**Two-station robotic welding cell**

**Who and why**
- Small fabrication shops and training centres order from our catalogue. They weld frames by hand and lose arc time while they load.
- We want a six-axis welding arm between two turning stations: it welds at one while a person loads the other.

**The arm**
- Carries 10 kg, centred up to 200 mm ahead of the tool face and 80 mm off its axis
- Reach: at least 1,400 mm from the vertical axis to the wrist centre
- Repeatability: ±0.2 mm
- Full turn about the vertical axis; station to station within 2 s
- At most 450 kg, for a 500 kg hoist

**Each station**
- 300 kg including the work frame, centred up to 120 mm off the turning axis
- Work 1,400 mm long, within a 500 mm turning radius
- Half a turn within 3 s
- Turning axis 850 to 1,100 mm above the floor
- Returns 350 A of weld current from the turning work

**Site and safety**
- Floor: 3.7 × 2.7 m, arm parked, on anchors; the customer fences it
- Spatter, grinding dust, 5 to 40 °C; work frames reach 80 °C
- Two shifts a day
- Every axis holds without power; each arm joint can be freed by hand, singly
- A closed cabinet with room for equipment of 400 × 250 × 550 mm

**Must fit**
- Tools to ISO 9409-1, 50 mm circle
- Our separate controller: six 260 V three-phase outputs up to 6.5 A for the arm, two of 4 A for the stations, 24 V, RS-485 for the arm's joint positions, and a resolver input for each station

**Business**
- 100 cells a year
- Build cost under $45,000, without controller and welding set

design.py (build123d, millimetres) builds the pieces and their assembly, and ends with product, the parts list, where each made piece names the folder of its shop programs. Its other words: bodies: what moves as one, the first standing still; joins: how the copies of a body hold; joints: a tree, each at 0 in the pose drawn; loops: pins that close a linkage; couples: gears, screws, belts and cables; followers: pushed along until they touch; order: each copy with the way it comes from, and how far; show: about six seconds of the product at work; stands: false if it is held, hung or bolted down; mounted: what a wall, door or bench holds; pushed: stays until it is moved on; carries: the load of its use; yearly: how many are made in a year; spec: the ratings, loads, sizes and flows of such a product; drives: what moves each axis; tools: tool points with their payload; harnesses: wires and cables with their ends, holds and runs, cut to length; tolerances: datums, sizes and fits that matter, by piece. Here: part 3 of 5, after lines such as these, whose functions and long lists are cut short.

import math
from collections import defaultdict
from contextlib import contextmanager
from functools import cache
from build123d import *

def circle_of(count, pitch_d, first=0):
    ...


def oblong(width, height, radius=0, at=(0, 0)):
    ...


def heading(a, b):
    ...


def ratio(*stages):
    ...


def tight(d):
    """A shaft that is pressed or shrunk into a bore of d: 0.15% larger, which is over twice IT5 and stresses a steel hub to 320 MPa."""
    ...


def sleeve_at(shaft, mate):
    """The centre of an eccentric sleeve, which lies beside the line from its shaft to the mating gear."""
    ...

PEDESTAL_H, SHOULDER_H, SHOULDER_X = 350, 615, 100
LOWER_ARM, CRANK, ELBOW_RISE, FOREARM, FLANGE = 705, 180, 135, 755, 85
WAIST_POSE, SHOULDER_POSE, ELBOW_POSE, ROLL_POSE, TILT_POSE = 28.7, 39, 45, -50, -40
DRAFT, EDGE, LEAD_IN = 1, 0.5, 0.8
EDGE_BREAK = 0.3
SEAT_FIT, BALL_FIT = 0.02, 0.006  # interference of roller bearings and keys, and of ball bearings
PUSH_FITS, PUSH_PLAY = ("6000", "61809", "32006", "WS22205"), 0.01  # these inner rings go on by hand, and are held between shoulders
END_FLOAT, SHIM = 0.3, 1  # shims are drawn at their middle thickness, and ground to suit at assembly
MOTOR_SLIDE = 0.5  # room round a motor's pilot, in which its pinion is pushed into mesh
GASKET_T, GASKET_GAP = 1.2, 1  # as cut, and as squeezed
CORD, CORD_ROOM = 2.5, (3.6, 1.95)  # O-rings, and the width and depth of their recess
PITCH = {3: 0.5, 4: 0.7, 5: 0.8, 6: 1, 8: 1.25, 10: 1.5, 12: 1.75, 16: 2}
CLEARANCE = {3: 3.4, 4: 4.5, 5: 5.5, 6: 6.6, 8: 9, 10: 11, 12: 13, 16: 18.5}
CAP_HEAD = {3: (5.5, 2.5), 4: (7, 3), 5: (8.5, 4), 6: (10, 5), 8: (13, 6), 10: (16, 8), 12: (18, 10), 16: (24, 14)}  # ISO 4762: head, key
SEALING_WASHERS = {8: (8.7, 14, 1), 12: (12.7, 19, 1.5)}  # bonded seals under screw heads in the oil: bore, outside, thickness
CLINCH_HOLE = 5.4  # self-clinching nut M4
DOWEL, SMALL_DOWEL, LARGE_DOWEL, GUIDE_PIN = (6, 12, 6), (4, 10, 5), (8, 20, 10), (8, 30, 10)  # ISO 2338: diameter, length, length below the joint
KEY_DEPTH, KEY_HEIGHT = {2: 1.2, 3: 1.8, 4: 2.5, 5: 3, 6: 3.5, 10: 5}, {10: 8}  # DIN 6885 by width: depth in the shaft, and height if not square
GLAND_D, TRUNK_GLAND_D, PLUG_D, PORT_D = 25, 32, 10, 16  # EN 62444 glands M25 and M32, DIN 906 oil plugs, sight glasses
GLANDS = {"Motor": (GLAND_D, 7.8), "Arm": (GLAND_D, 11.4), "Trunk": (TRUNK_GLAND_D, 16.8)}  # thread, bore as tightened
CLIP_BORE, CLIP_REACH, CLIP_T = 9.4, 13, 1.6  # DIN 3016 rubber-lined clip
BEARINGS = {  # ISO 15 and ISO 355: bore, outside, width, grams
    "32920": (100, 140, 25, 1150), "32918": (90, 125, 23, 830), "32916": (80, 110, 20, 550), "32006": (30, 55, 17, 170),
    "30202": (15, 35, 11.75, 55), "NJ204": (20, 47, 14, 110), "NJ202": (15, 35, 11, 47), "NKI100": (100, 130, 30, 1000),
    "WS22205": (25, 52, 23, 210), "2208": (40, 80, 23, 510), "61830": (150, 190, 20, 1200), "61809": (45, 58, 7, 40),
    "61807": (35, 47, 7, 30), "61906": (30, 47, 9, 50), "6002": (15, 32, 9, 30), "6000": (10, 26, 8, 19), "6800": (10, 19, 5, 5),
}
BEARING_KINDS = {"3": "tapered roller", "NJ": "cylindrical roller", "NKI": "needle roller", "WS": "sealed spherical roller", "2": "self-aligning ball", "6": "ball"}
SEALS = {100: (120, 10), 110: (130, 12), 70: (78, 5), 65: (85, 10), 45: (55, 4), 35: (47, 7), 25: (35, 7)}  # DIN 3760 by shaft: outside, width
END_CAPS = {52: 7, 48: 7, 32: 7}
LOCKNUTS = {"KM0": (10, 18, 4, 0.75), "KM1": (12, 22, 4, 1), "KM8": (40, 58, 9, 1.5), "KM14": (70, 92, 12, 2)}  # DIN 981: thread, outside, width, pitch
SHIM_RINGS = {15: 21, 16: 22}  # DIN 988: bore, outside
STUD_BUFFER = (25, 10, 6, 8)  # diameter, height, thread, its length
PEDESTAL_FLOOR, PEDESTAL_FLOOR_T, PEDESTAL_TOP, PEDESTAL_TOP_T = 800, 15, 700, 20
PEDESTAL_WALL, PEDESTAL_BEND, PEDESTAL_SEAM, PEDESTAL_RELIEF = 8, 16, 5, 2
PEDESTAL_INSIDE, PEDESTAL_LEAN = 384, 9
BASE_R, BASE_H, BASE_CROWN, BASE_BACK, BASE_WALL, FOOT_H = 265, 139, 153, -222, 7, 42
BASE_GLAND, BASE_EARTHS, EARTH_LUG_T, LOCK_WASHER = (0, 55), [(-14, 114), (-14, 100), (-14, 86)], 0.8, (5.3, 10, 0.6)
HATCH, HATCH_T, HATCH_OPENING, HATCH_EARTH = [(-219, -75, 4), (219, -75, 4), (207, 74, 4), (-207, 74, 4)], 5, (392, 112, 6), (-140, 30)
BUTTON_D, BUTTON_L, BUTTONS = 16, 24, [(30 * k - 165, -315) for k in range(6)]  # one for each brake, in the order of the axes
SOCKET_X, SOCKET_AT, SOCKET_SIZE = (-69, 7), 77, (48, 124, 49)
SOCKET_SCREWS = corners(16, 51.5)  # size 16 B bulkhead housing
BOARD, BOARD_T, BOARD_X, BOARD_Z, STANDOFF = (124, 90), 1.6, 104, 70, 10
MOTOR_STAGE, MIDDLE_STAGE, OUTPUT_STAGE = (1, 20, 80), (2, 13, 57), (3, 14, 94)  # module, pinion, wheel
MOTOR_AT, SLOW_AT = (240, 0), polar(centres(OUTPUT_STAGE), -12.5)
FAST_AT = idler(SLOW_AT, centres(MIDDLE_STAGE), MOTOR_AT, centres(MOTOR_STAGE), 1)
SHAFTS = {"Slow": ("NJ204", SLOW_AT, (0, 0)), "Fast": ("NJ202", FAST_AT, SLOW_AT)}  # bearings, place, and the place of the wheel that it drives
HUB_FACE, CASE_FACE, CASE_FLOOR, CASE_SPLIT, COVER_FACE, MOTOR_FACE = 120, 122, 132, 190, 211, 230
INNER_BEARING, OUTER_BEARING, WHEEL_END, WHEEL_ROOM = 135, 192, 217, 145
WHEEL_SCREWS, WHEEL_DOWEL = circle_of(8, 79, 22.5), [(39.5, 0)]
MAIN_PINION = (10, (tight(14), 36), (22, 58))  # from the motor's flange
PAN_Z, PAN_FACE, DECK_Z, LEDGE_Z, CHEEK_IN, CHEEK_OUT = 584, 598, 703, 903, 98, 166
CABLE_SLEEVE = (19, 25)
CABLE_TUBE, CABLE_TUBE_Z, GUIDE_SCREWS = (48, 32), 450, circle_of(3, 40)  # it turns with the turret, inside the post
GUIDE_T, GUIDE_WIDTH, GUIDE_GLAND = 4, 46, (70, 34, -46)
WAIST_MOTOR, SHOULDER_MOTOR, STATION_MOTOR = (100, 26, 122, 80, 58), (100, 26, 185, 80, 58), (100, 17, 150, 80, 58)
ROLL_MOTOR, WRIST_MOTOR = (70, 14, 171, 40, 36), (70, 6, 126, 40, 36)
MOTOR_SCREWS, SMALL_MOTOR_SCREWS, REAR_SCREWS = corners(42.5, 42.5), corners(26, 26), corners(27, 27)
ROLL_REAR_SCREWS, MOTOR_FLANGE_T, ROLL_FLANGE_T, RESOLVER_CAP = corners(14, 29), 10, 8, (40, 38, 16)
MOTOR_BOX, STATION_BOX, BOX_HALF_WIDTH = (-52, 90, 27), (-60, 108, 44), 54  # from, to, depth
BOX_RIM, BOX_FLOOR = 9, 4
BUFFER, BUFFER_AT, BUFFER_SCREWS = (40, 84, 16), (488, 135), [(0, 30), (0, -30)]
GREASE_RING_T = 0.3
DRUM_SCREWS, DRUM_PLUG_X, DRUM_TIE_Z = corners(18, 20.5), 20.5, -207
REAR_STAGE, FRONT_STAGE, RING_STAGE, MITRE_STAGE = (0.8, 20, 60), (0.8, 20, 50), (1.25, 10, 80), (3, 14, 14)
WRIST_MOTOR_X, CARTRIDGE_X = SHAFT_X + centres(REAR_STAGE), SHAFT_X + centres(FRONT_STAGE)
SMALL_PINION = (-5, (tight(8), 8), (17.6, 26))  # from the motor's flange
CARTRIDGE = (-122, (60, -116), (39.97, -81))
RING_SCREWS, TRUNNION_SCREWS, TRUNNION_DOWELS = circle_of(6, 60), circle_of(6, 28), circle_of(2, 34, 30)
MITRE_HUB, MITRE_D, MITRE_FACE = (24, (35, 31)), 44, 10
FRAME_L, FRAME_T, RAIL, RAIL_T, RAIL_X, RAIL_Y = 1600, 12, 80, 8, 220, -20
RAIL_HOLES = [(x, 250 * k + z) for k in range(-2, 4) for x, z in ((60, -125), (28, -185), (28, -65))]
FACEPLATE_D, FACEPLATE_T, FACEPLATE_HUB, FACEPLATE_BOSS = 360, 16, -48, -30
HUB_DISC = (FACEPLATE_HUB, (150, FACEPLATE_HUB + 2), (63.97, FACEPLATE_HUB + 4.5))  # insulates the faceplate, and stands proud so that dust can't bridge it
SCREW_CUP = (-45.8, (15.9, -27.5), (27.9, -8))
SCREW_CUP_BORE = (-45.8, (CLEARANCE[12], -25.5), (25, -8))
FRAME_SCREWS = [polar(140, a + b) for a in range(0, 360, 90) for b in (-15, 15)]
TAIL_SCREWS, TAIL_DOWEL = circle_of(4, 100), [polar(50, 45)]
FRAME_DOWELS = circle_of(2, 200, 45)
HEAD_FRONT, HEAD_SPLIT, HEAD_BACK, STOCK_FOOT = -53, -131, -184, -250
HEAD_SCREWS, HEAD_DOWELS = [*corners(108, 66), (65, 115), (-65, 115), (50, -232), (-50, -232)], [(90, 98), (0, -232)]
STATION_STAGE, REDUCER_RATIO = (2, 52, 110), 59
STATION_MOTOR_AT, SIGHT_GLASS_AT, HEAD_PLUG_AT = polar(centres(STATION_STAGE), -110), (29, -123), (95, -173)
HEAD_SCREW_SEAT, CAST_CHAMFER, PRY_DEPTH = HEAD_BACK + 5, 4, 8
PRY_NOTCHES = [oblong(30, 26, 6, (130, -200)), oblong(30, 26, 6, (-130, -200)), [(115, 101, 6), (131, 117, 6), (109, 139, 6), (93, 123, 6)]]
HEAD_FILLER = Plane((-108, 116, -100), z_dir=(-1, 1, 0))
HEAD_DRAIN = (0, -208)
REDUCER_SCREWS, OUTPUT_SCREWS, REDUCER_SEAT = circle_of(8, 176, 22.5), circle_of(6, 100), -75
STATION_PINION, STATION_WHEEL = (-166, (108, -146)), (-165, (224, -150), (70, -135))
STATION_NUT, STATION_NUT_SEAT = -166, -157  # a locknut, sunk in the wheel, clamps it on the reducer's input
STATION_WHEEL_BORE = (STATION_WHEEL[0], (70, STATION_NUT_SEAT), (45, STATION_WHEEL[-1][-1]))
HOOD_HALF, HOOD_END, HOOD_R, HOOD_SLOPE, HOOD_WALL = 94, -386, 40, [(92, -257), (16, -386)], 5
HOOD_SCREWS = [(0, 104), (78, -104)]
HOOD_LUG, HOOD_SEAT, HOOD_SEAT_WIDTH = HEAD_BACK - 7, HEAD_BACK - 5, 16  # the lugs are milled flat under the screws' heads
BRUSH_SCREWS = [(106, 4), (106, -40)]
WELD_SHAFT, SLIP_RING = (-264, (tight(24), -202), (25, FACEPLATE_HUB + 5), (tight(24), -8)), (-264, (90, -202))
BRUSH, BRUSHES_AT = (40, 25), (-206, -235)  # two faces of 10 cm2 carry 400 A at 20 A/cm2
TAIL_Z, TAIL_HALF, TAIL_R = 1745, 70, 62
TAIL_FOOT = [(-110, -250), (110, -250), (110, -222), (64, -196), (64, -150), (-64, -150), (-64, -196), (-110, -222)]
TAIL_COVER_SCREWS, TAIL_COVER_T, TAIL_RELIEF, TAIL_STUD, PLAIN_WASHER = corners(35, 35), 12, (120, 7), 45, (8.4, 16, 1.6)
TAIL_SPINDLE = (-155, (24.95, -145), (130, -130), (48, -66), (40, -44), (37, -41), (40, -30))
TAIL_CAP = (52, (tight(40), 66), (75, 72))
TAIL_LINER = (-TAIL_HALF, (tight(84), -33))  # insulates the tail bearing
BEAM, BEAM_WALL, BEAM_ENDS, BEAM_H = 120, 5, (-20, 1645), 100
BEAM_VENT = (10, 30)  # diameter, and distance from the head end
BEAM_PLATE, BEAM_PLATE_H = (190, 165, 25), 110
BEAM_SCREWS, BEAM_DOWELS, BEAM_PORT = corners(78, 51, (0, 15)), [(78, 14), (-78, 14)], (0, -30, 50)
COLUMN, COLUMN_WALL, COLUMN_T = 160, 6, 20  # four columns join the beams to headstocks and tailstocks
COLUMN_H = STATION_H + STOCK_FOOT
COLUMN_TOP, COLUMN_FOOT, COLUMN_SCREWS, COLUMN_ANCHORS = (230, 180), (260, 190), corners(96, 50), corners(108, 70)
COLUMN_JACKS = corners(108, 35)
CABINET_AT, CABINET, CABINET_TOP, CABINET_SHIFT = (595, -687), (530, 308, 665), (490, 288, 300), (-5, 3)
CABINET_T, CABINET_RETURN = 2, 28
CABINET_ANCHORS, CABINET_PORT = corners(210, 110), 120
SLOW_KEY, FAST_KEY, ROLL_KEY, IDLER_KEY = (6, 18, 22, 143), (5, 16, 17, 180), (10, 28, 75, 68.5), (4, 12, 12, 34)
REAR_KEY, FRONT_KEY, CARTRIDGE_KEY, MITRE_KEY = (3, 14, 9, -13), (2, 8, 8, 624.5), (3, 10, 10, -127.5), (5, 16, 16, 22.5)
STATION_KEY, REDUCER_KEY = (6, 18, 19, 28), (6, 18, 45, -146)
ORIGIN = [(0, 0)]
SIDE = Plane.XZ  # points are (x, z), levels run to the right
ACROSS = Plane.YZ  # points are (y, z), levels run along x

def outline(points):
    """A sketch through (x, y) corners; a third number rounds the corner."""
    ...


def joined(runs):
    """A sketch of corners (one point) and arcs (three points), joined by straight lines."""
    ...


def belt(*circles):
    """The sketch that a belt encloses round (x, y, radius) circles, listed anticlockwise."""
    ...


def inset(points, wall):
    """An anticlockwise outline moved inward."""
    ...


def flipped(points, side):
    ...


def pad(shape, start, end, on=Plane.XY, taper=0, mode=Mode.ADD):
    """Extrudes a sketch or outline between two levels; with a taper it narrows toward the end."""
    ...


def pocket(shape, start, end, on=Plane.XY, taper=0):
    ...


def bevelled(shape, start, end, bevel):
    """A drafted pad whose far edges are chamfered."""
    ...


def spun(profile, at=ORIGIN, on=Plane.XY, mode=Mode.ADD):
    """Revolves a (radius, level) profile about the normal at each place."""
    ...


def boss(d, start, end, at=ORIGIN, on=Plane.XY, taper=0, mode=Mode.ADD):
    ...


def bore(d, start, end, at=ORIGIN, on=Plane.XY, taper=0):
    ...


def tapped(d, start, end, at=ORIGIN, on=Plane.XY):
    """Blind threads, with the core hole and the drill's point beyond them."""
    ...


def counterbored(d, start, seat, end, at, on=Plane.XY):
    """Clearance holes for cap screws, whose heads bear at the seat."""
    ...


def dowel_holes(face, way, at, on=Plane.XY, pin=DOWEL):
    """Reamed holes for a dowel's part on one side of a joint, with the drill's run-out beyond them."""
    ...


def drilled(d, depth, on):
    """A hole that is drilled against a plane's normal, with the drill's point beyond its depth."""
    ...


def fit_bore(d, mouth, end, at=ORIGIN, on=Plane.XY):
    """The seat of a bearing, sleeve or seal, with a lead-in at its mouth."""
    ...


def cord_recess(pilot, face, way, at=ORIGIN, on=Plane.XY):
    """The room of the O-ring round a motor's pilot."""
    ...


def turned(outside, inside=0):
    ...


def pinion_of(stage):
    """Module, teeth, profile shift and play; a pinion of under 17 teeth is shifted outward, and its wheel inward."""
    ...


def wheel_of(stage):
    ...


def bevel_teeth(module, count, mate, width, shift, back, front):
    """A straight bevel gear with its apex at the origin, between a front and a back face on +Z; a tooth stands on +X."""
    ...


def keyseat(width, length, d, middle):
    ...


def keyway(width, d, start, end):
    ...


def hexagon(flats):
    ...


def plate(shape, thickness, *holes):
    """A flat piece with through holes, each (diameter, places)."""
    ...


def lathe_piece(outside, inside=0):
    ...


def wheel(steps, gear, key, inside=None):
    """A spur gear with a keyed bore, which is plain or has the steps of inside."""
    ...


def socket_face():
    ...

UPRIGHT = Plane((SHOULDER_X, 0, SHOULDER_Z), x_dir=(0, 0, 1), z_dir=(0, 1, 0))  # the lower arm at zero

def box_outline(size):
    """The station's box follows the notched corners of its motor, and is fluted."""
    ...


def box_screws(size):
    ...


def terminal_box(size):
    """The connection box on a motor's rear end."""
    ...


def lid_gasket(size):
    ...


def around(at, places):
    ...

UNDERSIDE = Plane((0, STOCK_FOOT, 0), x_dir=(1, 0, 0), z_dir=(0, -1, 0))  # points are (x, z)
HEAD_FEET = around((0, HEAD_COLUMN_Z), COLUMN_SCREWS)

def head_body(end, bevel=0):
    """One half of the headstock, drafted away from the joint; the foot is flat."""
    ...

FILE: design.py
@cache
def head_case_casting():
    with BuildPart() as piece:
        head_body(HEAD_FRONT)
        split(bisect_by=UNDERSIDE, keep=Keep.BOTTOM)
        bore(228, HEAD_SPLIT, REDUCER_SEAT - 3, taper=2)
        bore(154, REDUCER_SEAT - 3, HEAD_FRONT, taper=2)
        pocket(oblong(216, 92, 16, (0, -170)), HEAD_SPLIT, HEAD_FRONT - 10, taper=2)
    return piece.part


def make_head_case():
    with BuildPart() as piece:
        add(head_case_casting())
        bore(196, HEAD_SPLIT, REDUCER_SEAT)
        fit_bore(160, REDUCER_SEAT, HEAD_FRONT)
        for notch in PRY_NOTCHES:
            pocket(notch, HEAD_SPLIT, HEAD_SPLIT + PRY_DEPTH)
        bore(PLUG_D, 1, -10, on=HEAD_FILLER)
        drilled(PLUG_D - 1, 48, HEAD_FILLER)
        bore(PLUG_D, HEAD_FRONT - 10, HEAD_FRONT, [HEAD_DRAIN])
        tapped(8, REDUCER_SEAT, REDUCER_SEAT + 15.5, REDUCER_SCREWS)
        tapped(8, HEAD_SPLIT, HEAD_SPLIT + 17, HEAD_SCREWS)
        dowel_holes(HEAD_SPLIT, 1, HEAD_DOWELS)
        tapped(12, 0, -23, HEAD_FEET[:2], UNDERSIDE)
    return piece.part


@cache
def head_cover_casting():
    with BuildPart() as piece:
        head_body(HEAD_BACK, CAST_CHAMFER)
        for side in (1, -1):
            pad(flipped([(68, -254), (120, -254), (120, -214), (68, -214, 10)], side), HEAD_SPLIT, -215, taper=DRAFT)
        split(bisect_by=UNDERSIDE, keep=Keep.BOTTOM)
        bore(232, HEAD_SPLIT, HEAD_BACK + 14, taper=1.5)  # the gears' room
        pocket(oblong(114, 114, 16, STATION_MOTOR_AT), HEAD_SPLIT, HEAD_BACK + 14, taper=1.5)
        pocket(oblong(160, 124, 14, (28, -152)), HEAD_SPLIT, HEAD_BACK + 14, taper=1.5)
        bore(STATION_MOTOR[3] - 6, HEAD_BACK, HEAD_BACK + 14, [STATION_MOTOR_AT])
    return piece.part


def make_head_cover():
    inner = HEAD_BACK + 14
    with BuildPart() as piece:
        add(head_cover_casting())
        fit_bore(SEALS[25][0], HEAD_BACK, inner)
        bore(STATION_MOTOR[3] + MOTOR_SLIDE, HEAD_BACK, inner, [STATION_MOTOR_AT])
        cord_recess(STATION_MOTOR[3], HEAD_BACK, 1, [STATION_MOTOR_AT])
        bore(8, HEAD_BACK, inner, around(STATION_MOTOR_AT, MOTOR_SCREWS))
        bore(CLEARANCE[8], HEAD_BACK, HEAD_SPLIT, HEAD_SCREWS)
        bore(20, HEAD_BACK, HEAD_SCREW_SEAT, HEAD_SCREWS)
        for notch in PRY_NOTCHES:
            pocket(notch, HEAD_SPLIT, HEAD_SPLIT - PRY_DEPTH)
        dowel_holes(HEAD_SPLIT, -1, HEAD_DOWELS)
        tapped(6, HEAD_BACK, HEAD_BACK + 9, HOOD_SCREWS + BRUSH_SCREWS)
        bore(PORT_D, HEAD_BACK, inner, [SIGHT_GLASS_AT, HEAD_PLUG_AT])
        tapped(12, 0, -23, HEAD_FEET[2:], UNDERSIDE)
    return piece.part


def hood_form(wall):
    """The hood's outside, or its room behind a wall of that thickness."""
    half, r = HOOD_HALF - wall, HOOD_R - wall
    (top, start), (low, end) = HOOD_SLOPE
    with BuildPart() as form:
        pad([(-half, -half), (half, -half), (half, half, r), (-half, half, r)], HEAD_BACK, HOOD_END + wall, taper=DRAFT)
        split(bisect_by=Plane((0, top, start), z_dir=(0, start - end, low - top)).offset(-wall), keep=Keep.BOTTOM)
        plan = [(half + 9, HEAD_BACK), (half - 3.5, HOOD_END + wall, r)]
        pad(plan + flipped(plan[::-1], -1), -100, 100, SIDE, mode=Mode.INTERSECT)
    return form.part


@cache
def hood_casting():
    with BuildPart() as piece:
        add(hood_form(0))
        for x, y in HOOD_SCREWS:
            pad(belt((x, y, 9), (x, y * 0.8, 9)), HEAD_BACK, HOOD_LUG, taper=3)
        add(hood_form(HOOD_WALL), mode=Mode.SUBTRACT)
        pocket(oblong(30, 72, 0, (HOOD_HALF, -18)), HEAD_BACK, HEAD_BACK - 58, taper=2)  # passes the brush holder
    return piece.part


def make_hood():
    with BuildPart() as piece:
        add(hood_casting())
        for x, y in HOOD_SCREWS:
            pocket(oblong(2 * HOOD_SEAT_WIDTH, 2 * HOOD_SEAT_WIDTH, 0, (x, y + math.copysign(HOOD_SEAT_WIDTH / 2, y))), HOOD_LUG, HOOD_SEAT)
        bore(CLEARANCE[6], HEAD_BACK, HOOD_SEAT, HOOD_SCREWS)
    return piece.part


def make_station_box():
    return terminal_box(STATION_BOX)


def make_station_box_gasket():
    return lid_gasket(STATION_BOX)


def make_station_box_lid():
    return plate(box_outline(STATION_BOX), 3, (CLEARANCE[4], box_screws(STATION_BOX)))

def make_station_pinion():
    return wheel(STATION_PINION, pinion_of(STATION_STAGE), STATION_KEY)


def make_station_wheel():
    return wheel(STATION_WHEEL, wheel_of(STATION_STAGE), REDUCER_KEY, STATION_WHEEL_BORE)


@cache
def faceplate_casting():
    rim = FACEPLATE_D / 2
    with BuildPart() as ribs:
        for angle in range(45, 405, 90):
            for turn, half in ((0, 11), (30, 5), (60, 5)):
                pad([(60, -half), (rim - 8, -half), (rim - 8, half), (60, half)], -8, -42, Plane.XY.rotated((0, 0, angle + turn)), 2)
        spun([(70, -43), (rim - 14, -FACEPLATE_T - 1), (rim, -FACEPLATE_T - 1), (rim, -43)], mode=Mode.SUBTRACT)
    with BuildPart() as piece:
        spun([(0, 0), (rim, 0), (rim - 0.3, -10), (rim - 4, -10), (rim - 4.3, -FACEPLATE_T - 4), (rim - 16, -FACEPLATE_T - 4), (rim - 18, -10),
              (72, -10), (70, HUB_DISC[1][1]), (0, HUB_DISC[1][1])])
        add(ribs.part)
        boss(32, -8, FACEPLATE_BOSS, FRAME_SCREWS, taper=3)
        boss(20, -8, -33, circle_of(4, 264, 45), taper=3)
    return piece.part


def make_faceplate():
    with BuildPart() as piece:
        add(faceplate_casting())
        bore(24, FACEPLATE_HUB, 0)
        bore(64, FACEPLATE_HUB, FACEPLATE_HUB + 5)
        bore(16, FACEPLATE_HUB, 0, OUTPUT_SCREWS)
        bore(28, SCREW_CUP[1][1], 0, OUTPUT_SCREWS)
        bore(12, FACEPLATE_BOSS, 0, FRAME_SCREWS)
        dowel_holes(0, -1, FRAME_DOWELS, pin=GUIDE_PIN)
        bore(10, -33, 0, circle_of(4, 264, 45))
    return piece.part


def make_weld_shaft():
    """Leads the weld current from the faceplate past the reducer's bearings."""
    return lathe_piece(WELD_SHAFT)


def make_slip_ring():
    return lathe_piece(SLIP_RING, 24)


def make_rail():
    half = FRAME_L / 2 - FRAME_T
    with BuildPart() as piece:
        pad([(0, 0), (RAIL, 0), (RAIL, RAIL_T), (RAIL_T, RAIL_T), (RAIL_T, RAIL), (0, RAIL)], -half, half)
        bore(10, 0, -RAIL_T, RAIL_HOLES, SIDE)
    return piece.part


def frame_end(peak):
    half = [(RAIL_X + RAIL_T + 2, RAIL_Y - RAIL), (RAIL_X + RAIL, RAIL_Y - RAIL_T - 2), (RAIL_X + RAIL, RAIL_Y)]
    return [*half, peak, *flipped(half[::-1], -1)]


def make_head_plate():
    with BuildPart() as piece:
        pad(frame_end((0, 136)), 0, FRAME_T)
        boss(FACEPLATE_D - 6, 0, FRAME_T)
        bore(CLEARANCE[12], 0, FRAME_T, FRAME_SCREWS)
        bore(130, 0, FRAME_T)
        bore(GUIDE_PIN[0], 0, FRAME_T, FRAME_DOWELS)
    return piece.part


def make_tail_plate():
    return plate(frame_end((0, 74, 60)), FRAME_T, (25, ORIGIN), (10, TAIL_SCREWS), (LARGE_DOWEL[0], TAIL_DOWEL))


def make_brace():
    return plate(oblong(2 * RAIL_X, RAIL, 0, (0, RAIL_Y - RAIL / 2)), FRAME_T)


@cache
def tailstock_casting():
    with BuildPart() as piece:
        for side in (1, -1):
            bevelled(joined([[(-TAIL_R, -240)], [(TAIL_R, -240)], [(TAIL_R, 0), (0, TAIL_R), (-TAIL_R, 0)]]), 0, side * (TAIL_HALF - 2), CAST_CHAMFER)
            boss(2 * TAIL_R - 6, side * 60, side * TAIL_HALF, taper=3)
            bevelled([(x, y - 6 * (y == STOCK_FOOT)) for x, y in TAIL_FOOT], 0, side * 75, CAST_CHAMFER)
            pad([(-109, -240), (109, -240), (109, -200), (66, -165), (-66, -165), (-109, -200)], 0, side * 8, taper=3)
        boss(76, -TAIL_CAP[1][1], TAIL_CAP[1][1], on=ACROSS)
        split(bisect_by=UNDERSIDE, keep=Keep.BOTTOM)
        pocket(oblong(104, 116, 10), 0, -195, UNDERSIDE)
        bore(72, -TAIL_HALF, TAIL_HALF)
        bore(88, -34, 30)
        for side in (1, -1):
            pocket(oblong(TAIL_RELIEF[0], 2 * TAIL_RELIEF[1], 0, (0, STOCK_FOOT)), side * 76, 0, taper=DRAFT)
    return piece.part


def make_tailstock():
    with BuildPart() as piece:
        add(tailstock_casting())
        fit_bore(84, -TAIL_HALF, 0)  # takes the liner, in which the bearing floats endwise
        bore(40, -70, 70, on=ACROSS)
        tapped(8, TAIL_HALF, TAIL_HALF - 17, TAIL_COVER_SCREWS)
        tapped(12, 0, -23, COLUMN_SCREWS, UNDERSIDE)
    return piece.part


def make_tail_spindle():
    with BuildPart() as piece:
        turned(TAIL_SPINDLE)
        bore(CLEARANCE[10], -145, -130, TAIL_SCREWS)
        bore(LARGE_DOWEL[0], -145, -130, TAIL_DOWEL)
    return piece.part


def make_tail_cap():
    return lathe_piece(TAIL_CAP)


def make_tail_cover():
    return plate(Face(Wire.make_circle(TAIL_R - 2)), TAIL_COVER_T, (CLEARANCE[8], TAIL_COVER_SCREWS), (PORT_D, ORIGIN))


def square_tube(side, wall, length):
    with BuildPart() as piece:
        pad(oblong(side, side, 2 * wall), 0, length)
        pocket(oblong(side - 2 * wall, side - 2 * wall, wall), 0, length)
    return piece.part


def make_floor_beam():
    with BuildPart() as piece:
        add(square_tube(BEAM, BEAM_WALL, BEAM_ENDS[1] - BEAM_ENDS[0] - 2 * BEAM_PLATE[2]))
        bore(BEAM_VENT[0], 0, BEAM / 2, [(0, BEAM_VENT[1])], ACROSS)
    return piece.part


def make_beam_plate():
    return plate(oblong(*BEAM_PLATE[:2], 10), BEAM_PLATE[2], (CLEARANCE[16], BEAM_SCREWS), (10, BEAM_DOWELS), (BEAM_PORT[2], [BEAM_PORT[:2]]))


def make_column():
    return square_tube(COLUMN, COLUMN_WALL, COLUMN_H - 2 * COLUMN_T)


def make_column_pad():
    return plate(oblong(*BEAM_PLATE[:2], 10), COLUMN_T, (16, BEAM_SCREWS))


def make_column_top():
    return plate(oblong(*COLUMN_TOP, 10), COLUMN_T, (CLEARANCE[12], COLUMN_SCREWS))


def make_column_foot():
    return plate(oblong(*COLUMN_FOOT, 10), COLUMN_T, (CLEARANCE[16], COLUMN_ANCHORS), (16, COLUMN_JACKS), (100, ORIGIN))


# ======== Cabinet: two boxes of sheet, each with a door toward the arm
def door_screws(size):
    return [(side * (size[0] / 2 - 18), z) for side in (1, -1) for z in (30, size[2] - 30)]


def cabinet_shell(size):
    x, y, t = size[0] / 2, size[1] / 2, CABINET_T
    half = [(x, -y, 2 * t), (x, y - t, 2 * t), (x - CABINET_RETURN, y - t), (x - CABINET_RETURN, y - 2 * t), (x - t, y - 2 * t, t), (x - t, t - y, t)]
    with BuildPart() as piece:
        pad(half + flipped(half[::-1], -1), t, size[2] - t)
        bore(CLINCH_HOLE, -y, 2 * t - y, door_screws(size), SIDE)
    return piece.part


def cabinet_door(size):
    return plate(oblong(size[0] - 8, size[2] - 6, 2, (0, size[2] / 2)), CABINET_T, (CLEARANCE[4], door_screws(size)))


def make_cabinet_shell():
    return cabinet_shell(CABINET)


def make_cabinet_deck():
    return plate(oblong(*CABINET[:2], 2 * CABINET_T), CABINET_T, (CLEARANCE[10], CABINET_ANCHORS), (CABINET_PORT, ORIGIN))


def make_cabinet_door():
    return cabinet_door(CABINET)


def make_top_box_shell():
    return cabinet_shell(CABINET_TOP)


def make_top_box_deck():
    with BuildPart() as piece:
        pad(oblong(*CABINET_TOP[:2], 2 * CABINET_T), 0, CABINET_T)
        chamfer(piece.edges().group_by(Axis.Z)[-1], EDGE_BREAK)
    return piece.part


def make_top_box_door():
    return cabinet_door(CABINET_TOP)


# ======== Bought parts
def make_screw(d, length):
    head, key = CAP_HEAD[d]
    with BuildPart() as piece:
        turned((-length, (d, 0), (head, d)))
        pocket(hexagon(key), d / 2, d)
    return piece.part


def make_bolt(d, length):
    with BuildPart() as piece:
        boss(d, -length, 0)
        pad(hexagon(CAP_HEAD[d][0]), 0, {8: 5.3, 10: 6.4, 16: 10}[d])
    return piece.part


def make_stud():
    return lathe_piece((-TAIL_STUD, (8, 0)))


def make_nut():
    return plate(hexagon(13), 6.8, (8, ORIGIN))


def make_earth_screw():
    return make_screw(5, 8)


def make_levelling_screw():
    with BuildPart() as piece:
        turned((-25, (16, 0)))
        pocket(hexagon(8), -10, 0)
    return piece.part


def make_clinch_nut():
    with BuildPart() as piece:
        boss(CLINCH_HOLE, -0.9, 0)
        boss(7.9, 0, 2)
        bore(4, -0.9, 2)
    return piece.part


def make_washer(inside, outside, thickness):
    return plate(Face(Wire.make_circle(outside / 2)), thickness, (inside, ORIGIN))


def make_o_ring(d):
    with BuildPart() as piece:
        Torus((d + CORD) / 2, CORD / 2)
    return piece.part


def make_grease_ring():
    t = GREASE_RING_T
    with BuildPart() as piece:
        spun([(15.05, 0), (22, 0), (23, 0.4), (26, 0.4), (26, 0.05), (26.5, 0.05), (26.5, 0.4 + t), (23, 0.4 + t), (22, t), (15.05, t)])
    return piece.part


def make_cable_sleeve():
    return lathe_piece((CHEEK_IN - 3, (CABLE_SLEEVE[1], CHEEK_OUT + 3)), CABLE_SLEEVE[0])


def make_dowel(d, length):
    return lathe_piece((0, (d, length)))


def make_diamond_pin(pin):
    d, length, shank = pin
    with BuildPart() as piece:
        turned((-shank, (d + (0.02 if d > 6 else 0.015), 0), (d - 0.02, length - shank)))  # shank p6, head f7
        for side in (1, -1):
            pocket(flipped([(0.37 * d, 0), (0.12 * d, d / 2), (d, d / 2), (d, -d / 2), (0.12 * d, -d / 2)], side), 0, length - shank)
    return piece.part


def make_key(width, length):
    """Lies along Z, with its underside on X = 0; the interference of its P9 seat is drawn on the key."""
    half, r = (length - width) / 2, (width + SEAT_FIT) / 2
    with BuildPart() as piece:
        pad(belt((0, -half, r), (0, half, r)), 0, KEY_HEIGHT.get(width, width), ACROSS)
    return piece.part


def bearing_kind(code):
    return next(kind for prefix, kind in BEARING_KINDS.items() if code.startswith(prefix))


def pressed(code, outer):
    return outer or code not in PUSH_FITS


def make_ring(code, outer):
    """One ring of a bearing, with the rollers or balls counted to the outer one; tapered rollers run on a cone, balls and barrels in a groove.
    The interference of the seats (k5 and J7; m5 and M7 for rollers) is drawn on the rings."""
    d, outside, width, _ = BEARINGS[code]
    race, slope = d / 2 + (outside - d) * (0.25 if code[0] == "3" else 0.16), (outside - d) * 0.07 * (code[0] == "3")
    fit = (BALL_FIT if "ball" in bearing_kind(code) else SEAT_FIT) * pressed(code, outer)
    edge, gap = ((outside + fit) / 2, 0.03) if outer else ((d - fit) / 2, 0)
    groove = [(race + gap - depth * (outside - d), share * width) for depth, share in ((0, 0.3), (0.06, 0.4), (0.06, 0.6), (0, 0.7))]
    with BuildPart() as piece:
        spun([(edge, 0), (race + gap - slope, 0), *groove * (code[0] not in "3N"), (race + gap + slope, width), (edge, width)])
    return piece.part


def make_seal(d):
    outside, width = SEALS[d]
    r, rim = d / 2, outside / 2
    with BuildPart() as piece:
        spun([(r + 1, 0), (rim, 0), (rim, width), (rim - 1.5, width), (rim - 1.5, 1.5), (r + 2.5, 1.5), (r + 2, width - 0.5), (r, width - 0.5), (r, width - 1.5)])
    return piece.part


def make_end_cap(d):
    return lathe_piece((0, (d, END_CAPS[d])), (0, (d - 4, END_CAPS[d] - 1.5), (0, END_CAPS[d])))


def make_locknut(d, outside, width):
    with BuildPart() as piece:
        turned((0, (outside, width)), d)
        for x, y in circle_of(4, outside):
            pocket(oblong(outside / 12 + 2, outside / 12 + 2, 0, (x, y)), 0, width)
    return piece.part


def make_oil_plug():
    with BuildPart() as piece:
        boss(PLUG_D, -8, 0)
        pocket(hexagon(5), -4, 0)
    return piece.part


def make_hex_plug():
    with BuildPart() as piece:
        boss(PORT_D, -10, 0)
        pad(hexagon(22), 0, 8)
    return piece.part


def make_breather():
    with BuildPart() as piece:
        turned((-8, (PLUG_D, 0), (12, 7)), (-8, (4, 4), (0, 7)))
        pad(hexagon(14), 0.3, 4)
    return piece.part


def make_sight_glass():
    with BuildPart() as piece:
        turned((-10, (PORT_D, 0), (44, 4), (36, 9)), (-10, (0, 6), (26, 9)))
    return piece.part


def make_gland(d, cable):
    with BuildPart() as piece:
        turned((-5, (d, 0), (d + 2, 13), (d + 2, cable + 4, 17)))
        pad(hexagon(d + 4), 0, 4)
        bore(cable, -5, 17)
    return piece.part


def make_cable_clip():
    """Its screw stands on the origin, and the harness runs along Y."""
    eye = [(-CLIP_REACH, CLIP_BORE / 2 + CLIP_T)]
    with BuildPart() as piece:
        pad(oblong(CLIP_REACH + 6, 12, 0, (3 - CLIP_REACH / 2, 0)), 0, CLIP_T)
        boss(CLIP_BORE + 2 * CLIP_T - 0.2, -6, 6, eye, SIDE)
        bore(CLIP_BORE, -6, 6, eye, SIDE)
        bore(5.3, 0, CLIP_T)
    return piece.part


def make_brake_button():
    with BuildPart() as piece:
        turned((-BUTTON_L, (14, -12), (BUTTON_D, 0), (19, 2)), (-BUTTON_L, (0, 1), (12, 2)))
    return piece.part


def make_station_socket():
    return lathe_piece((-10, (GLAND_D, 0), (32, 4), (23, 26)), (-10, (0, 10), (19, 26)))


def make_standoff():
    with BuildPart() as piece:
        pad(hexagon(5.5), 0, STANDOFF)
        boss(3, -5, 0)
        bore(3, STANDOFF - 6, STANDOFF)
    return piece.part


def make_bulkhead_socket():
    width, length, height = SOCKET_SIZE
    with BuildPart() as piece:
        pad(oblong(width, length, 2), 0, height)
        pad(oblong(32, 78, 3), -14, 0)
        counterbored(4, height, 4, 0, SOCKET_SCREWS)
    return piece.part


def make_buffer():
    with BuildPart() as piece:
        pad(oblong(*BUFFER[:2], 3), 0, BUFFER[2], taper=8)
        counterbored(6, BUFFER[2], 4, 0, BUFFER_SCREWS)
    return piece.part


def make_stud_buffer():
    d, height, thread, length = STUD_BUFFER
    return lathe_piece((-length, (thread, 0), (d, height)))


def motor_shaft(size):
    return 24 if size[0] == SHOULDER_MOTOR[0] else 14


def rear_screws(size):
    return {ROLL_MOTOR: ROLL_REAR_SCREWS, WRIST_MOTOR: [(x - WRIST_MOTOR_X, y) for x, y in DRUM_SCREWS if x > 0]}.get(size, REAR_SCREWS)


def make_motor(size):
    """Housing and stator, with the flange's face at Z = 0 and the body behind it; inside, rooms for rotor, brake and resolver."""
    side, corner, length, pilot, rotor = size
    half, flat = side / 2, side / 2 - corner
    quarter = [(half, flat), (flat, flat), (flat, half)] if size in (STATION_MOTOR, ROLL_MOTOR) else [(half, flat), (flat, half)]
    section = [tuple(Vector(p).rotate(Axis.Z, a))[:2] for a in range(0, 360, 90) for p in quarter]
    with BuildPart() as piece:
        pad(section, 0, -length)
        if size == STATION_MOTOR:  # the seam between stator and brake housing
            pocket((outline(oblong(2 * side, 2 * side)) - outline(inset(section, 0.8))).face(), 46 - length, 45 - length)
        boss(pilot - 0.02, 0, 3)
        if side == SHOULDER_MOTOR[0]:
            pad(oblong(side + 4, side + 4, 8), 0, -MOTOR_FLANGE_T)
            bore(CLEARANCE[8], 0, -MOTOR_FLANGE_T, MOTOR_SCREWS)
        elif size == ROLL_MOTOR:
            pad(oblong(side, side, 8), 0, -ROLL_FLANGE_T)
            bore(CLEARANCE[5], 0, -ROLL_FLANGE_T, SMALL_MOTOR_SCREWS)
        if size == WRIST_MOTOR:
            bore(5, 0, -10, SMALL_MOTOR_SCREWS)
            bore(4, -length, 9 - length, rear_screws(size))
        else:
            pad(oblong(*RESOLVER_CAP[:2], 3), -length, -length - RESOLVER_CAP[2])
            bore(5, -length, 10 - length, rear_screws(size))
        bore(motor_shaft(size) + 0.05, 3, 3 - length)
        bore(rotor + 1, -14, 50 - length)
        bore(side - 22, 46 - length, 22 - length)
        bore(37, 16 - length, 3 - length)
    return piece.part


def make_rotor(size):
    length, rotor, shaft = size[2], size[4], motor_shaft(size)
    shank = MAIN_PINION if size[0] == SHOULDER_MOTOR[0] else SMALL_PINION
    core = (4 - length, (shaft, 50.2 - length), (rotor, -14.2))
    with BuildPart() as piece:
        if size == STATION_MOTOR:
            turned((*core, (shaft, 18), (tight(STATION_KEY[2]), 38)))
            keyseat(*STATION_KEY)
        else:
            turned((*core, (shaft, shank[1][1])))
            bore(round(shank[1][0]), shank[0] - 1, shank[1][1])
    return piece.part


def make_brake(size):
    side = size[0]
    return lathe_piece((0, (side - 22, 17), (side - 30, 20), (side - 22, 24)), motor_shaft(size) + 0.4)


def make_resolver(size):
    return lathe_piece((0, (37, 13)), motor_shaft(size) + 0.6)


def make_ring_gear():
    module, small, large = RING_STAGE
    with BuildPart() as piece:
        bevel_teeth(module, large, small, 12, -0.45, 14, 9)
        bore(45.02, 0, 14)
        bore(CLEARANCE[4], 0, 14, RING_SCREWS)
    return piece.part


def make_ring_pinion():
    module, small, large = RING_STAGE
    with BuildPart() as piece:
        bevel_teeth(module, small, large, 12, 0.45, 52, 37.5)
        mirror(about=Plane.XY, mode=Mode.REPLACE)
        turned((-141, (10, CARTRIDGE[0] + 1), (15, CARTRIDGE[-1][-1] + SHIM), (20, -78), (16, -58), (16, 10, -53), (10, -50.3)))
        keyseat(*CARTRIDGE_KEY)
    return piece.part


def make_mitre_gear():
    back, (hub, end) = MITRE_HUB
    with BuildPart() as piece:
        bevel_teeth(*MITRE_STAGE, MITRE_FACE, 0, back, 14)
        boss(MITRE_D, 0, back, mode=Mode.INTERSECT)
        boss(hub, back, end)
        bore(2 * MITRE_KEY[2] - tight(MITRE_KEY[2]), 10, end)
        keyway(MITRE_KEY[0], MITRE_KEY[2], 10, end)
    return piece.part


def make_reducer_case():
    with BuildPart() as piece:
        turned((-128, (160, -97), (190, REDUCER_SEAT), (159.96, -55)), (-128, (130.1, -120), (146.1, -60), (140.1, -55)))
        bore(CLEARANCE[8], -97, REDUCER_SEAT, REDUCER_SCREWS)
    return piece.part


def make_reducer_output():
    with BuildPart() as piece:
        turned((-128, (130, -119.9), (146, -60.1), (140, FACEPLATE_HUB), (59.97, FACEPLATE_HUB + 4)), (-128, (45.1, -115), (70.1, -70), (28, FACEPLATE_HUB + 4)))
        bore(12, FACEPLATE_HUB, FACEPLATE_HUB - 23, OUTPUT_SCREWS)
    return piece.part


def make_reducer_input():
    with BuildPart() as piece:
        turned((STATION_NUT, (40, STATION_NUT_SEAT + 0.5), (45 - PUSH_PLAY, -135), (52, -130), (45, -114.9), (70, -70.1)), 28)
        keyseat(*REDUCER_KEY)
    return piece.part


def make_hub_disc():
    """Parts the faceplate from the reducer, so that no weld current strays through its bearings."""
    with BuildPart() as piece:
        turned(HUB_DISC, 60)
        bore(CLEARANCE[12], HUB_DISC[0], HUB_DISC[1][1], OUTPUT_SCREWS)
    return piece.part


def make_screw_cup():  # keeps a screw and its washer off the faceplate
    return lathe_piece(SCREW_CUP, SCREW_CUP_BORE)


def make_tail_liner():
    return lathe_piece(TAIL_LINER, 80)


def make_weld_brush():
    ring, (width, length) = SLIP_RING[1][0], BRUSH
    with BuildPart() as piece:
        pad(oblong(26, 64, 2, (105, -18)), HEAD_BACK, HEAD_BACK - 56)
        pad(oblong(10, 26, 0, (87, 0)), -204, -236)
        pad(oblong(34, width + 8, 2, (66, 0)), SLIP_RING[1][1] - 1, SLIP_RING[0] + 1)
        for z in BRUSHES_AT:
            pad(oblong(12, width, 0, (ring / 2, 0)), z, z - length)
        bore(ring + 0.04, HEAD_BACK, SLIP_RING[0])
        boss(36, 118, 123, [(-18, HEAD_BACK - 30)], ACROSS)
        bore(13, 100, 123, [(-18, HEAD_BACK - 30)], ACROSS)
        counterbored(6, HEAD_BACK - 56, HEAD_BACK - 13, HEAD_BACK, BRUSH_SCREWS)
    return piece.part


# ======== Where each copy stands, what it moves with, and the order in which it is fitted
# Locknuts and the elbow's pivots get thread lock, like the screws. Ball bearings outside the oil are of the sealed kind.
# Flange sealant closes the joints of the gear cases, the waist's post and lid, the wrist's covers and the motors' boxes; it is not drawn
PLACES, BODIES, BOUGHT = defaultdict(list), defaultdict(list, ground=[]), {}
JOINS, JOINTS, COUPLES, DRIVES, ORDER = [], [], [], [], [[]]
OVER, UP, DOWN = Rot(180, 0, 0), (0, 0, 1), (0, 0, -1)


def spot(frame, x=0, y=0, z=0):
    return [round(v, 9) for v in (frame * Pos(x, y, z)).position]


def way(frame, x=0, y=0, z=1):
    return [round(v, 11) for v in (frame * Pos(x, y, z)).position - frame.position]


def stand(name, place, body, **joins):
    """Gives a piece one more copy, and returns its name."""
    PLACES[name].append(place)
    copy = f"{name}-{len(PLACES[name])}"
    BODIES[body].append(copy)
    JOINS.extend([copy, other, kind] for kind, others in joins.items() for other in ([others] if isinstance(others, str) else others))
    return copy


def step(copies, frame, side=UP, travel=60, then=None):
    """Fits copies from a side of a frame; then is a second move on the way out."""
    move = {"path": [way(frame, *(travel * v for v in side)), way(frame, *then)]} if then else {"from": way(frame, *side), "travel": travel}
    ORDER[-1].append({"put": copies, **(move if ORDER[-1] else {})})


def put(name, place, body, side=UP, travel=60, then=None, **joins):
    copy = stand(name, place, body, **joins)
    step([copy], place, side, travel, then)
    return copy


@contextmanager
def group(name, frame, side=UP, travel=100, then=None):
    """What is built aside, and fitted as one."""
    ORDER.append([])
    yield
    steps = ORDER.pop()
    ORDER[-1].append({"group": name, "steps": steps})
    step(["@" + name], frame, side, travel, then)


def buy(name, what, **facts):
    BOUGHT[name] = {"bought": what, **facts}
    return name


def threads(d, start, end, at=ORIGIN, male=False, pitch=None):
    return [{"male": male, "d": d, "pitch": pitch or PITCH[d], "from": [x, y, start], "to": [x, y, end]} for x, y in at]


def screws(d, length, frame, level, at, body, side=1, kind="Screw", singly=False, lift=25, then=None):
    lock = " with thread lock" * (d > 3)
    name = buy(f"{kind} M{d}x{length}{lock}", f"{'ISO4762' if kind == 'Screw' else 'ISO4017'} M{d}x{length}")
    copies = [stand(name, frame * Pos(x, y, level) * Rot(90 - 90 * side, 0, 0), body) for x, y in at]
    for together in [[copy] for copy in copies] if singly else [copies]:
        step(together, frame, (0, 0, side), length + lift, then)


def dowels(frame, level, at, body, into, side=1, pin=DOWEL):
    d, length, below = pin
    name = buy(f"Dowel {d}x{length}", f"ISO2338 {d}x{length}")
    step([stand(name, frame * Pos(x, y, level - below), body, press=into) for x, y in at], frame, (0, 0, side), 30)


def locating_pins(frame, level, at, body, into, side=1, pin=DOWEL):
    """A round pin, and a diamond pin that is relieved toward it."""
    dowels(frame, level, at[:1], body, into, side, pin)
    name = buy("Diamond pin" if pin == DOWEL else "Diamond guide pin", f"hardened diamond locating pin {pin[0]}x{pin[1]}", material="tool steel O1")
    put(name, frame * Pos(*at[1], level) * Rot(0, 0, heading(*at)) * Rot(90 - 90 * side, 0, 0), body, UP, 30, press=into)


def eccentric(name, code, frame, face, way, shaft, mate, body, housing):
    """Sets a sleeve into the seat that runs one way from a face."""
    place = frame * Pos(*sleeve_at(shaft, mate), face + way * BEARINGS[code][2]) * Rot(0, 0, heading(mate, shaft) - 90)
    return body, put(name, place * Rot(90 + 90 * way, 0, 0), body, UP, 30, press=housing)


def shim_ring(d, place, body, side):
    put(buy(f"Shim ring {d}", f"shim rings DIN 988 {d}x{SHIM_RINGS[d]}, stacked to suit", material="spring steel"), place, body, side, 100)


def stud_buffers(frame, at, body):
    d, height, thread, length = STUD_BUFFER
    name = buy("Stud buffer", f"polyurethane stop buffer {d}x{height}, 70 Shore A, on a stud M{thread}", finish="black rubber", grams=14, threads=threads(thread, 0, -length, male=True))
    step([stand(name, frame * Pos(x, y), body) for x, y in at], frame, UP, 20)


def key(size, frame, body, shaft, then=None):
    width, length, d, middle = size
    name = buy(f"Key {width}x{length}", f"parallel key DIN 6885 A {width}x{KEY_HEIGHT.get(width, width)}x{length}", material="steel C45")
    put(name, frame * Pos(d / 2 - KEY_DEPTH[width], 0, middle), body, (1, 0, 0), width + 1, then, press=shaft)


def bearing_ring(code, ring, place, body, copy):
    d, outside, width, grams = BEARINGS[code]
    what, share = f"{bearing_kind(code)} bearing {code}, {d}x{outside}x{width}", 0.6 if ring == "outer" else 0.4
    return stand(buy(f"Bearing {code} {ring}", what, material="bearing steel 100Cr6", grams=grams * share), place, body,
                 press=[copy] * pressed(code, ring == "outer"))


def fit_ring(code, ring, place, seat, side=UP, travel=80):
    """One ring of a bearing that comes apart; seat is (body, copy)."""
    step([bearing_ring(code, ring, place, *seat)], place, side, travel)


def bearing(code, place, housing, shaft, side=UP, travel=80):
    """housing and shaft are (body, copy) of the two seats."""
    step([bearing_ring(code, "outer", place, *housing), bearing_ring(code, "inner", place, *shaft)], place, side, travel)


def seal(d, place, body, housing, side=UP, travel=80):
    name = buy(f"Seal {d}", f"radial lip seal DIN 3760 {d}x{SEALS[d][0]}x{SEALS[d][1]} NBR", material="rubber NBR", finish="black rubber")
    put(name, place, body, side, travel, press=housing)


def end_cap(d, place, body, housing, side=UP):
    put(buy(f"End cap {d}", f"sealing end cap {d}x{END_CAPS[d]}, NBR on steel", material="rubber NBR", finish=PAINT), place, body, side, press=housing)


def oil_plugs(frame, at, body):
    name = buy("Oil plug", "oil plug DIN 906 M10x1", material="mild steel S235", threads=threads(PLUG_D, 0, -8, male=True, pitch=1))
    step([stand(name, frame * Pos(x, y), body) for x, y in at], frame, UP, 30)


def hex_plug(place):
    put(buy("Hex plug", "hexagon head screw plug M16x1.5", material="mild steel S235", finish=PAINT, threads=threads(PORT_D, 0, -10, male=True, pitch=1.5)), place, "ground")


def gland(kind, place, body, then=None):
    d, cable = GLANDS[kind]
    put(buy(f"{kind} gland", f"split cable gland M{d}x1.5 for a cable of {cable:.0f} mm", material="brass C360", finish="chrome",
            threads=threads(d, 0, -5, male=True, pitch=1.5)), place, body, UP, 20, then)
    return {"by": BODIES[body][-1], "after": BODIES[body][-1], "at": spot(place, 0, 0, 6), "along": way(place)}


def earth_screw(name, place, body, then=None):
    """Clamps one lug on a bare face; the wire leaves along X."""
    put(buy("Toothed lock washer", "toothed lock washer DIN 6798 A M5", material="spring steel", finish="zinc steel"), place, body, UP, 30, then)
    screw = put(buy("Earth screw", "ISO4762 M5x8"), place * Pos(0, 0, LOCK_WASHER[2] + EARTH_LUG_T), body, UP, 30, then)
    LUGS[name] = {"on": screw, "by": "ring M5", "at": spot(place, 0, 0, LOCK_WASHER[2]), "out": way(place, 1, 0, 0), "row": way(place)}


def o_ring(pilot, place, body):
    """Lies in the recess in front of a motor's flange."""
    put(buy(f"O-ring {pilot}", f"ORING {pilot}x{CORD}", material="rubber NBR", finish="black rubber"), place * Pos(0, 0, CORD_ROOM[1] / 2), body, DOWN, 20)


def sealed_screws(d, length, frame, level, at, body):
    name = buy(f"Sealing washer M{d}", f"bonded sealing washer M{d}, steel with an NBR lip", material="mild steel S235", finish="zinc steel")
    step([stand(name, frame * Pos(x, y, level), body) for x, y in at], frame, UP, 30)
    screws(d, length, frame, level + SEALING_WASHERS[d][2], at, body)


def locknut(code, place, body, side=DOWN):
    d, _, width, pitch = LOCKNUTS[code]
    put(buy(f"Locknut {code}", f"locknut DIN 981 {code}, M{d}x{pitch}", material="steel C45", threads=threads(d, 0, width, pitch=pitch)), place, body, side)


def hinge(name, on, frame, moves=None, limits=None, **facts):
    JOINTS.append({"name": name, "type": "hinge", "on": on, "moves": moves or name, "at": spot(frame), "axis": way(frame),
                   **({"range": limits} if limits else {}), **facts})


def couple(follows, drive, turns, *between, **facts):
    COUPLES.append({"follows": follows, "drive": drive, "ratio": turns, "between": list(between), **facts})


def meshed(frame, gear, count, at, mate):
    """The place, in a frame, of a gear with mate teeth whose gap takes a tooth of the gear that has count."""
    local = frame.inverse() * gear
    line = heading(spot(local), at)
    return frame * Pos(*at) * Rot(0, 0, line + 180 + (180 - (heading((0, 0), way(local, 1, 0, 0)) - line) * count) / mate)


def coming(name):
    return f"{name}-{len(PLACES[name]) + 1}"


PAINT = "#c3c3b8 paint"
GLASS_EPOXY = {"material": "FR4", "finish": "green plastic"}  # turned to these sizes by the laminate's supplier
MOTORS = {  # built to these sizes by their supplier: size, kW at 3000 rpm, rated and peak N m, brake N m, rated A, grams
    "Waist": (WAIST_MOTOR, 1.5, 4.8, 12, 6, 4.5, 5200), "Shoulder": (SHOULDER_MOTOR, 2.5, 8, 20, 12, 6.5, 8600),
    "Roll": (ROLL_MOTOR, 0.5, 1.6, 4, 2, 1.6, 3300), "Wrist": (WRIST_MOTOR, 0.3, 0.8, 2, 1.3, 1.2, 2300),
    "Station": (STATION_MOTOR, 1.3, 4.2, 11, 6, 4, 6400),
}
MOTOR_PLACES, BOX_PLACES, HOLDS, LUGS = {}, {}, {}, {}


def motor(axis, kind, place, spin, body, travel=60):
    """A servomotor with its rotor, brake and resolver; spin is the place of the rotor."""
    size, kw, rated, peak, brake, _, grams = MOTORS[kind]
    what = f"AC servomotor {kw} kW 260 V, {rated} N m rated, {peak} N m peak, 4500 rpm at most, with resolver and 24 V holding brake {brake} N m"
    taps = threads(5, -size[2], 10 - size[2], rear_screws(size))
    if size == WRIST_MOTOR:
        taps = threads(5, 0, -10, SMALL_MOTOR_SCREWS) + threads(4, -size[2], 9 - size[2], rear_screws(size))
    parts = [stand(buy(f"{kind} motor", what, finish=PAINT, grams=0.61 * grams, threads=taps), place, body),
             stand(buy(f"{kind} rotor", what, material="steel C45", grams=0.29 * grams), spin, f"{axis} rotor"),
             stand(buy(f"{kind} brake", what, finish="blackened steel", grams=0.09 * grams), place * Pos(0, 0, 22 - size[2]), body),
             stand(buy(f"{kind} resolver", what, finish="copper", grams=60), place * Pos(0, 0, 3 - size[2]), body)]
    step(parts, place, DOWN, travel)
    MOTOR_PLACES[axis] = kind, parts[0], place
    return parts[:2]


def drive(axis, kind, by, gearing, efficiency, speed, **facts):
    rated, peak = (round(torque * gearing * efficiency) for torque in MOTORS[kind][2:4])
    DRIVES.append({"joint": axis, "by": by, "rated": rated, "peak": peak, "speed": speed, "brake": True, **facts})


def fit_motor_box(axis, name, body):
    kind, _, place = MOTOR_PLACES[axis]
    BOX_PLACES[axis] = frame = place * Pos(0, 0, -MOTORS[kind][0][2]) * OVER
    put(name, frame, body, UP, 30)
    screws(5, 12, frame, BOX_FLOOR, REAR_SCREWS, body)


def close_motor_box(frame, name, size, body):
    put(f"{name} gasket", frame * Pos(0, 0, size[2]), body, UP, 30)
    put(f"{name} lid", frame * Pos(0, 0, size[2] + GASKET_GAP), body, UP, 30)
    screws(4, 10, frame, size[2] + GASKET_GAP + 3, box_screws(size), body)


def link(frame, lean):
    """The frame of a link on the shoulder's axis that leans forward from upright."""
    return frame * UPRIGHT.location * Rot(0, 0, lean)


ON_BASE = Pos(0, 0, PEDESTAL_H)
ON_BACK = ON_BASE * Pos(0, BASE_BACK, 0) * SIDE.location

ON_SLOPE = ON_BASE * socket_face().location
ON_SOCKETS = ON_SLOPE * Pos(0, 0, GASKET_GAP + HATCH_T)
ON_TURRET = Rot(0, 0, 90 + WAIST_POSE)
ON_GUIDE = ON_TURRET * Pos(0, 0, CABLE_TUBE_Z - GUIDE_T) * Rot(0, 0, 90)
ON_ARM, ON_CRANK = link(ON_TURRET, SHOULDER_POSE), link(ON_TURRET, ELBOW_POSE - 90)
ON_ROD = ON_CRANK * Pos(CRANK, 0, 0) * Rot(0, 0, SHOULDER_POSE - ELBOW_POSE + 90)
ON_ELBOW = ON_ARM * Pos(LOWER_ARM, 0, 0) * Rot(0, 0, ELBOW_POSE - SHOULDER_POSE)
ON_UPPER = ON_ELBOW * Plane((ELBOW_RISE, 0, 0), x_dir=(0, 0, 1), z_dir=(0, 1, 0)).location
ON_TUBE = ON_UPPER * Rot(0, 0, ROLL_POSE)
ON_WRIST = ON_TUBE * Pos(0, 0, FOREARM)
ON_TILT = ON_WRIST * Rot(TILT_POSE, 0, 0)
INNER_SEAT, OUTER_SEAT = Pos(0, 0, INNER_BEARING), Pos(0, 0, WHEEL_END) * OVER


# NJ and tapered roller bearings come apart: each ring is pressed home on the bench, and the two then meet without force.
def fit_gears(axis, case, output, driven, sense):
    """The two intermediate shafts and the output wheel of a main axis; returns the place of the motor's pinion, and the wheel that it drives."""
    slow = meshed(case, output, OUTPUT_STAGE[2], SLOW_AT, OUTPUT_STAGE[1])
    fast = meshed(case, slow, MIDDLE_STAGE[2], FAST_AT, MIDDLE_STAGE[1])
    gears = []
    for (name, (code, *_)), place, size, side in zip(SHAFTS.items(), (slow, fast), (SLOW_KEY, FAST_KEY), (DOWN, UP)):
        body = f"{axis} {name.lower()} shaft"
        hinge(body, "turret", place * Pos(0, 0, CASE_FLOOR))
        with group(body, case):
            shaft = put(f"{name} pinion", place, body)
            key(size, place, body, shaft)
            gears += [shaft, put(f"{name} wheel", place, body, side, press=shaft)]
            for level, end in ((CASE_FLOOR - BEARINGS[code][2], DOWN), (CASE_SPLIT, UP)):
                fit_ring(code, "inner", place * Pos(0, 0, level), (body, shaft), end, 30)
    with group(f"{axis} wheel", case):
        large = put("Output wheel", output, driven)
        for cone in [OUTER_SEAT] if axis == "waist" else [INNER_SEAT, OUTER_SEAT]:
            fit_ring("32920", "inner", case * cone, (driven, large), DOWN)
        dowels(output, HUB_FACE, WHEEL_DOWEL, driven, large, -1)
    (screws if axis == "waist" else sealed_screws)(12, 120, output, WHEEL_END, WHEEL_SCREWS, driven)
    couple(f"{axis} slow shaft", axis, -sense * ratio(OUTPUT_STAGE), gears[0], large)
    couple(f"{axis} fast shaft", f"{axis} slow shaft", -ratio(MIDDLE_STAGE), gears[2], gears[1])
    return meshed(case, fast, MOTOR_STAGE[2], MOTOR_AT, MOTOR_STAGE[1]), gears[3]


def fit_sleeves(case, face, way, housing):
    """Each sleeve takes its bearing's outer ring on the bench, and goes into the housing with it."""
    for name, (code, shaft, mate) in SHAFTS.items():
        place, mouth = case * Pos(*shaft, min(face, face + way * BEARINGS[code][2])), (0, 0, -way)
        with group(coming(f"{name} sleeve").lower(), case, mouth, 30):
            sleeve = eccentric(f"{name} sleeve", code, case, face, way, shaft, mate, "turret", housing)
            fit_ring(code, "outer", place, sleeve, mouth, 30)


def fit_main_motor(axis, kind, case, turn, spin, mate):
    place, spin = case * Pos(*MOTOR_AT, MOTOR_FACE) * Rot(0, 0, turn) * OVER, spin * Pos(0, 0, MOTOR_FACE)
    o_ring(SHOULDER_MOTOR[3], place, "turret")
    with group(f"{axis} motor", case, UP, 70):
        by = motor(axis, kind, place, spin * OVER, "turret")
        small = put("Main pinion", spin * OVER, f"{axis} rotor", press=by[1])  # shrunk in from liquid nitrogen, with no force on the motor
    screws(8, 25, place, -MOTOR_FLANGE_T, MOTOR_SCREWS, "turret", -1)
    hinge(f"{axis} rotor", "turret", spin)
    couple(f"{axis} rotor", f"{axis} fast shaft", -ratio(MOTOR_STAGE), small, mate)
    drive(axis, kind, by, ratio(MOTOR_STAGE, MIDDLE_STAGE, OUTPUT_STAGE), 0.95, 150)
    fit_motor_box(axis, "Motor box", "turret")


def fit_pedestal():
    floor = put("Pedestal floor", Pos(), "ground")
    wall = Pos(0, -PEDESTAL_INSIDE, PEDESTAL_FLOOR_T) * Rot(90 - PEDESTAL_LEAN, 0, 0)
    halves = [put("Pedestal wall", Rot(0, 0, a) * wall, "ground", (0, 1, 0.2), 30, weld=floor) for a in (0, 180)]  # MIG fillets
    for a in (90, 270):
        put("Seam strip", Rot(0, 0, a) * wall * Pos(0, 159, -PEDESTAL_WALL), "ground", (0, 1, 0), 350, weld=halves)
    put("Pedestal top", Pos(0, 0, PEDESTAL_H - PEDESTAL_TOP_T), "ground", weld=halves)
